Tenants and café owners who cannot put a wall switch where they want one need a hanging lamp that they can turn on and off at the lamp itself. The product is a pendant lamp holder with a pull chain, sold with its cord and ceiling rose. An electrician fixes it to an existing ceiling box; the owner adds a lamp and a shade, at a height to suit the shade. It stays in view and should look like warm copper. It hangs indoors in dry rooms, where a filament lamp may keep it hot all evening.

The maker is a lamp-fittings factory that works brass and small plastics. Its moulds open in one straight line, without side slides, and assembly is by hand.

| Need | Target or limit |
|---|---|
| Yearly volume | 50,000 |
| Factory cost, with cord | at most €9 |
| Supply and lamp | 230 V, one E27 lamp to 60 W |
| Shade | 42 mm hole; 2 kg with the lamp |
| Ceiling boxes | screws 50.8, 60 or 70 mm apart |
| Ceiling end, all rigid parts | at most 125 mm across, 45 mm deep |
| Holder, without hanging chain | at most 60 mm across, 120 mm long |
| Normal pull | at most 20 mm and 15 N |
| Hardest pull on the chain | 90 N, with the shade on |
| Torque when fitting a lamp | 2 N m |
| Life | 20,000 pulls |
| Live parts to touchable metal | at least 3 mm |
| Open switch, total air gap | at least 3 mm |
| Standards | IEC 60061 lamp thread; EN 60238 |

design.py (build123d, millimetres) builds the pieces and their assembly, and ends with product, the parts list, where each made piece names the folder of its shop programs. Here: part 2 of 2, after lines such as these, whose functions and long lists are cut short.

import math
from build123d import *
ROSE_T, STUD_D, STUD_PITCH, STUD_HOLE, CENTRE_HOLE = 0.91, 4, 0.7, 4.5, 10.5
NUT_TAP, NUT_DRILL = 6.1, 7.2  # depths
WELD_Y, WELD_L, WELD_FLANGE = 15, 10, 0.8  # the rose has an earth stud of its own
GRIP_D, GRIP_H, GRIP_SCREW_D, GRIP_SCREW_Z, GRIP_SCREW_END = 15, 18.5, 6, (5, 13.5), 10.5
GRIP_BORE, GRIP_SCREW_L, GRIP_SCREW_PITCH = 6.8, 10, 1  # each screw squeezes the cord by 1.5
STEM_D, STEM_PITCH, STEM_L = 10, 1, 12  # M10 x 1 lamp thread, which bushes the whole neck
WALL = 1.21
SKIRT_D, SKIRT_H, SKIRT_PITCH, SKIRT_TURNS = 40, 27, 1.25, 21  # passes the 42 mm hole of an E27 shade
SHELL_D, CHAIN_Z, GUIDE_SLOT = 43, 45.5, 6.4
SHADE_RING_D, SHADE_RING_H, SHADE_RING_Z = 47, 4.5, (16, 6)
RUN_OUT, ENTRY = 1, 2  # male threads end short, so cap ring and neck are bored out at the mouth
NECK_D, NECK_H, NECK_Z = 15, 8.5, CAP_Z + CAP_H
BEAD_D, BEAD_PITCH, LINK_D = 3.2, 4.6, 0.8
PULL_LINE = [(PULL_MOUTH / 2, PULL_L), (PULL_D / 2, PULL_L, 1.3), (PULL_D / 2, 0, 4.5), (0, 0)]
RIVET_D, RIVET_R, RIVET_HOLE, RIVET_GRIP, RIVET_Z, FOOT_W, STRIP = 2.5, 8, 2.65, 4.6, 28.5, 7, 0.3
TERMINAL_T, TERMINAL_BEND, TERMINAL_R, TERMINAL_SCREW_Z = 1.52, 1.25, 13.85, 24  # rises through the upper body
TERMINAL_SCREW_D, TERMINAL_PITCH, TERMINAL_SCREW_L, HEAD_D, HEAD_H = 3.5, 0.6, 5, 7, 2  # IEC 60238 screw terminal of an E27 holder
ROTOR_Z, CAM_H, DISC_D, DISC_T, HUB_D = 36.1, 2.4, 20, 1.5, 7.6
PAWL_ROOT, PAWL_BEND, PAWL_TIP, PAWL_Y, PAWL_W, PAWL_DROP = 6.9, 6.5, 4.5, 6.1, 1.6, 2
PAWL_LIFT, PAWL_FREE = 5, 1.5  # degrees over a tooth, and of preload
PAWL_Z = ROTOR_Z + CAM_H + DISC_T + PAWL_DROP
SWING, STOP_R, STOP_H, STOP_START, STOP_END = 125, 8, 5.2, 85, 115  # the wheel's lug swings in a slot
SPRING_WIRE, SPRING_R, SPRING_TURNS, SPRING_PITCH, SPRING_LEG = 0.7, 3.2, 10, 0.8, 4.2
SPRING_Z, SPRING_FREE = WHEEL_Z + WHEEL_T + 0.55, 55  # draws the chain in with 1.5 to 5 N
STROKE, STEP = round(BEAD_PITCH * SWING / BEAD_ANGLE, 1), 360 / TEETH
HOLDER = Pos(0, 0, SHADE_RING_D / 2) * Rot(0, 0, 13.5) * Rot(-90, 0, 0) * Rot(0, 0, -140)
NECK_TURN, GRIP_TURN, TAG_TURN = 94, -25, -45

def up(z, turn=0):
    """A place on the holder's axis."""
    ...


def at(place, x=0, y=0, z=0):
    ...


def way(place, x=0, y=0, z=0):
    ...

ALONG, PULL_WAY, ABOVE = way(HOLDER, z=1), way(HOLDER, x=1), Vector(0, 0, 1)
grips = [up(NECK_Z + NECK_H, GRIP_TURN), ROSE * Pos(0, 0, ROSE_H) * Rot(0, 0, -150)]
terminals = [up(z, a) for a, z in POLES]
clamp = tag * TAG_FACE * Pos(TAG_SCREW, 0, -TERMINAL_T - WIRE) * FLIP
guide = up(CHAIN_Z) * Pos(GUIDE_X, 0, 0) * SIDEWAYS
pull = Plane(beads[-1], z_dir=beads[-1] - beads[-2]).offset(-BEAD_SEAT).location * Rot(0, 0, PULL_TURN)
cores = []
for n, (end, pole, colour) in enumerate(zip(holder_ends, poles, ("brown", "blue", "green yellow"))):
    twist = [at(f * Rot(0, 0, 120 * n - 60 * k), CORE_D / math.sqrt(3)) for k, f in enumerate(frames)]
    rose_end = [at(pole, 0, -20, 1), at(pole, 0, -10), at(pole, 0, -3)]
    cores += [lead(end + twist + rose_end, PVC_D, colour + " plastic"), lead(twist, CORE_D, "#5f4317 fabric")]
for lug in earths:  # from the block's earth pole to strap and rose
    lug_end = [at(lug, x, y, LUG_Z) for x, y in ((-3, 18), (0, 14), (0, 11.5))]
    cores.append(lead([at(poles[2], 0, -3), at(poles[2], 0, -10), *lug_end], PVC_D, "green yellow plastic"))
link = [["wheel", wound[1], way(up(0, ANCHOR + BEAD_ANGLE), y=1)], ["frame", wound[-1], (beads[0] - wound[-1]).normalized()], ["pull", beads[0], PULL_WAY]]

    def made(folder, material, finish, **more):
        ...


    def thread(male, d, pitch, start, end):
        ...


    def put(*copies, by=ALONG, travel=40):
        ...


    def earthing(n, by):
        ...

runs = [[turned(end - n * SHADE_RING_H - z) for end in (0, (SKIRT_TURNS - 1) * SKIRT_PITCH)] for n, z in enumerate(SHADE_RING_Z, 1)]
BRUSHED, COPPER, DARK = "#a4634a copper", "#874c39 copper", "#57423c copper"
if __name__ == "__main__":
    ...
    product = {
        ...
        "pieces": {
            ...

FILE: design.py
            "Neck": made("neck", "brass C260", COPPER, set=True, threads=[thread(False, STEM_D, STEM_PITCH, -WALL - TERMINAL_T, NECK_H - ENTRY)]),
            "Earth tag": made("earth_tag", "brass C260", "brass"),
            "Cap insulator": made("cap_insulator", "card", "#a9854a card", flexible=True),  # electrical pressboard
            "Liner": made("liner", "card", "#a9854a card"),  # electrical pressboard
            "Lower body": made("lower_body", "bakelite", "black plastic"),
            "Upper body": made("upper_body", "bakelite", "black plastic"),
            "Screw shell": made("screw_shell", "brass C260", "brass"),
            "Centre contact": made("centre_contact", "phosphor bronze", "bronze", flexible=True),
            "Terminal": made("terminal", "brass C260", "brass"),
            "Contact leaf": made("contact_leaf", "phosphor bronze", "bronze", flexible=True),
            "Rotor": made("rotor", "PBT-GF30 V0", "grey plastic"),
            "Bridge": made("bridge", "brass C260", "brass"),
            "Pawl plate": made("pawl_plate", "phosphor bronze", "bronze", flexible=True),
            "Chain wheel": made("chain_wheel", "PA6-GF30 V0", "white plastic"),
            "Return spring": made("return_spring", "stainless spring steel 301", "stainless steel"),
            "Chain guide": made("chain_guide", "brass C260", "brass"),
            "Bell pull": made("bell_pull", "brass C260", "brass"),
            "Cord grip": made("cord_grip", "PA6 V0", "black plastic", threads=[thread(True, STEM_D, STEM_PITCH, -RUN_OUT, -STEM_L)]),
            "Rose": made("rose", "steel DC01", BRUSHED),
            "Strap": made("strap", "galvanised steel DX51D", "zinc steel"),
            "Cap nut": made("cap_nut", "brass C360", COPPER, threads=[thread(False, STUD_D, STUD_PITCH, 0, NUT_TAP)]),
            "Neck screw": {"bought": "ISO7045 M3x4", "finish": "brass"},
            "Body screw": {"bought": "TAPPING 2.2x13"},
            "Terminal screw": {"bought": "binding head terminal screw M3.5x5", "material": "brass", "finish": "brass",
                               "threads": [thread(True, TERMINAL_SCREW_D, TERMINAL_PITCH, 0, -TERMINAL_SCREW_L)]},
            "Wire clamp": {"bought": "square terminal clamp washer for M3.5", "material": "brass", "finish": "brass"},
            "Tag washer": {"bought": "spring washer DIN 137 A 3.7 x 7", "material": "spring steel", "finish": "zinc steel"},
            "Rivet": {"bought": "semi-tubular rivet DIN 6791 2.5 x 6", "material": "brass", "finish": "brass", "set": True},
            "Rivet washer": {"bought": "DIN137 M2.5", "material": "phosphor bronze", "finish": "bronze"},  # carries the lamp's current to its rivet
            "Post": {"bought": "ISO2338 3x26"},
            "Chain end": {"bought": "bead chain 3.2 mm", "material": "brass", "finish": "brass"},
            "Chain": {"bought": "bead chain 3.2 mm", "material": "brass", "finish": "brass"},
            "Grip screw": {"bought": "slotted nylon grub screw M6x10", "material": "PA6", "finish": "black plastic",
                           "threads": [thread(True, GRIP_SCREW_D, GRIP_SCREW_PITCH, 0, -GRIP_SCREW_L)]},
            "Load washer": {"bought": "large washer ISO 7093 10.5 x 30 x 2.5", "material": "steel", "finish": "zinc steel"},
            "Grip washer": {"bought": "toothed lock washer 10.5 x 18", "material": "steel", "finish": "zinc steel"},
            "Grip nut": {"bought": "ISO4035 M10x1"},
            "Stud": {"bought": "STUD M4x25"},
            "Back nut": {"bought": "ISO4032 M4"},
            "Earth washer": {"bought": "toothed lock washer 4.3 x 8", "material": "steel", "finish": "zinc steel"},
            "Earth lug": {"bought": "crimp ring terminal M4, 0.75 mm2", "material": "copper", "finish": "tin"},
            "Earth screw": {"bought": "STUD M4x8"},
            "Earth stud": {"bought": "weld stud ISO 13918 PT M4x10", "material": "steel", "finish": "copper",
                           "threads": [thread(True, STUD_D, STUD_PITCH, WELD_FLANGE, WELD_L)]},
            "Earth nut": {"bought": "ISO4032 M4"},
            "Terminal block": {"bought": "3-way mains terminal block 250 V 6 A", "material": "PA6", "finish": "white plastic", "grams": 7},
        },
        "bodies": {"frame": ["Shell-1"],
                   "pull": ["Chain-1", "Bell pull-1"], "wheel": ["Chain wheel-1", "Pawl plate-1", "Chain end-1"],
                   "rotor": ["Rotor-1", "Bridge-1"], "upper ring": ["Shade ring-1"], "lower ring": ["Shade ring-2"]},
        "joins": [["Neck-1", "Cap-1", "stake"], ["Neck-1", "Earth tag-1", "stake"], ["Liner-1", "Lower body-1", "snap"], ["Earth stud-1", "Rose-1", "weld"],
                  *[[stud, "Strap-1", "press"] for stud in ("Stud-1", "Stud-2", "Earth screw-1")],
                  ["Bell pull-1", "Chain-1", "linked"]],  # the bell hangs loose on the last bead
        "joints": [
            # The chain slides straight only in the guide; beyond it, it hangs and is pulled downward
            {"name": "pull", "type": "slide", "on": "frame", "moves": "pull", "at": guide.position, "axis": PULL_WAY, "range": [0, STROKE]},
            {"name": "wheel", "type": "hinge", "on": "frame", "moves": "wheel", "at": at(up(CHAIN_Z)), "axis": ALONG, "range": [0, SWING]},
            {"name": "rotor", "type": "hinge", "on": "frame", "moves": "rotor", "at": at(up(ROTOR_Z + CAM_H)), "axis": ALONG,
             "holds_by": ["Contact leaf-1", "Rotor-1"]},  # both leaves hold it, and it turns one way only
            *[{"name": ring, "type": "screw", "on": "frame", "moves": ring, "at": at(up(z)), "axis": ALONG, "pitch": SKIRT_PITCH,
               "range": run, "after": other, "comes_out": True}
              for ring, z, run, other in zip(("upper ring", "lower ring"), SHADE_RING_Z, runs, ({"lower ring": runs[1][0]}, {"upper ring": runs[0][1]}))],
        ],
        "stops": [{"joint": "wheel", "at": a, "between": ["Chain wheel-1", "Upper body-1"]} for a in (0, SWING)],
        "couples": [{"follows": "pull", "drive": "wheel", "ratio": STROKE / SWING, "cable": True}],  # only on the return; on a pull the chain drives
        "limbs": [{"name": f"pawl {n}", "of": "Pawl plate-1", "box": [(-s * PAWL_BEND, -s * (PAWL_Y + PAWL_W), -s * 3), (s * (PAWL_TIP + 1), -s * (PAWL_Y - PAWL_W), s * 3)][::s],
                   "at": at(up(PAWL_Z), -s * PAWL_BEND, -s * PAWL_Y, STRIP / 2), "axis": way(HOLDER, y=-s), "range": [0, PAWL_LIFT]} for n, s in ((1, 1), (2, -1))],
        "followers": [{"joint": "rotor", "between": ["Rotor-1", "pawl 1"], "pushed": True}],  # both pawls push
        "bends": [[f"Contact leaf-{n}", cam] for cam in ("Rotor-1", "Bridge-1") for n in (1, 2)],
        "springs": [{"copy": "Return spring-1", "from": ["frame", at(up(SPRING_Z), SPRING_R, -SPRING_LEG, SPRING_TURNS * SPRING_PITCH)],
                     "to": ["wheel", at(up(SPRING_Z), SPRING_R, SPRING_LEG)]}],
        "cables": [*cores, {"d": LINK_D, "finish": "brass", "through": link}],

        "order": [
            {"put": ["Shell-1"]},
            {"group": "insert", "steps": [
                {"put": ["Lower body-1"]}, put("Terminal-1", "Terminal-2"), put("Screw shell-1", by=-ALONG),
                put("Rivet washer-3", "Rivet washer-4", by=-ALONG), put("Rivet-3", "Rivet-4"),
                put("Contact leaf-1", "Contact leaf-2"), put("Centre contact-1", by=PULL_WAY),
                put("Rivet washer-1", "Rivet washer-2"), put("Rivet-1", "Rivet-2", by=-ALONG),
                {"group": "rotor", "steps": [{"put": ["Rotor-1"]}, put("Bridge-1", by=-ALONG)]}, put("@rotor"),
                {"group": "drive", "steps": [  # built upside down and in sight; the wheel is turned until its lug drops into the slot
                    {"put": ["Upper body-1"]}, put("Post-1", by=-ALONG), put("Return spring-1", by=-ALONG), put("Chain guide-1", by=-ALONG),
                    {"put": ["Chain end-1", "Chain-1"], "in_place": "threaded"}, put("Chain wheel-1", by=-ALONG), put("Pawl plate-1", by=-ALONG)]},
                put("@drive"), put("Body screw-1", "Body screw-2"),
                put("Terminal screw-1", by=way(terminals[0], x=1)), put("Terminal screw-2", by=way(terminals[1], x=1)),
                put("Bell pull-1", by=way(pull, x=-1), travel=10) | {"turn": {"at": at(pull, z=PULL_LINE[2][2]), "axis": way(pull, y=1), "angle": 90}},
                put("Liner-1", by=-ALONG, travel=55)]},  # before it, the cord is led through ring, cap and insulator and wired
            put("@insert", travel=70), put("Cap insulator-1"),
            {"group": "cap", "steps": [
                {"put": ["Cap-1"]}, put("Earth tag-1", by=-ALONG), put("Neck-1"), put("Cord grip-1"),
                put("Neck screw-1", by=way(up(0, NECK_TURN), x=1)),
                *[put(copy, by=way(clamp, z=1), travel=25) for copy in ("Wire clamp-1", "Tag washer-1", "Terminal screw-3")]]},
            put("@cap"), put("Cap ring-1", travel=55), put("Grip screw-1", "Grip screw-2", by=way(grips[0], x=1)),
            *[put(f"Shade ring-{n}", by=-ALONG, travel=z + 8) | {"lead": SKIRT_PITCH, "at": HOLDER.position} for n, z in enumerate(SHADE_RING_Z, 1)],
            {"group": "rose", "steps": [
                {"put": ["Rose-1"]}, put("Earth stud-1", by=-ABOVE), put("Earth nut-3", by=-ABOVE), *earthing(2, -ABOVE),
                put("Cord grip-2", by=ABOVE), put("Load washer-1", by=-ABOVE), put("Grip washer-1", by=-ABOVE),
                put("Grip nut-1", by=-ABOVE), put("Grip screw-3", "Grip screw-4", by=way(grips[1], x=1)), put("Terminal block-1", by=-ABOVE),
                {"group": "strap", "steps": [
                    {"put": ["Strap-1"]}, put("Stud-1", "Stud-2", "Earth screw-1", by=-ABOVE), *earthing(1, ABOVE), put("Back nut-1", "Back nut-2", by=ABOVE)]},
                put("@strap", by=-ABOVE), put("Cap nut-1", "Cap nut-2", by=ABOVE)]},
            put("@rose", by=ABOVE, travel=60)],
        # On the return it is the teeth that lift the pawls
        "show": 2 * [{"move": {"wheel": angle, "pawl 1": lift, "pawl 2": lift}, "seconds": s, "steady": True}
                     for angle, lift, s in ((SWING, 0, 1.2), (STEP, PAWL_LIFT, 0.2), (25, PAWL_LIFT, 0.4), (0, 0, 0.2))]
                + [{"move": {"lower ring": runs[1][1] - runs[0][1]}, "seconds": 1.5}, {"move": {"lower ring": 0}, "seconds": 1.5}],
    }
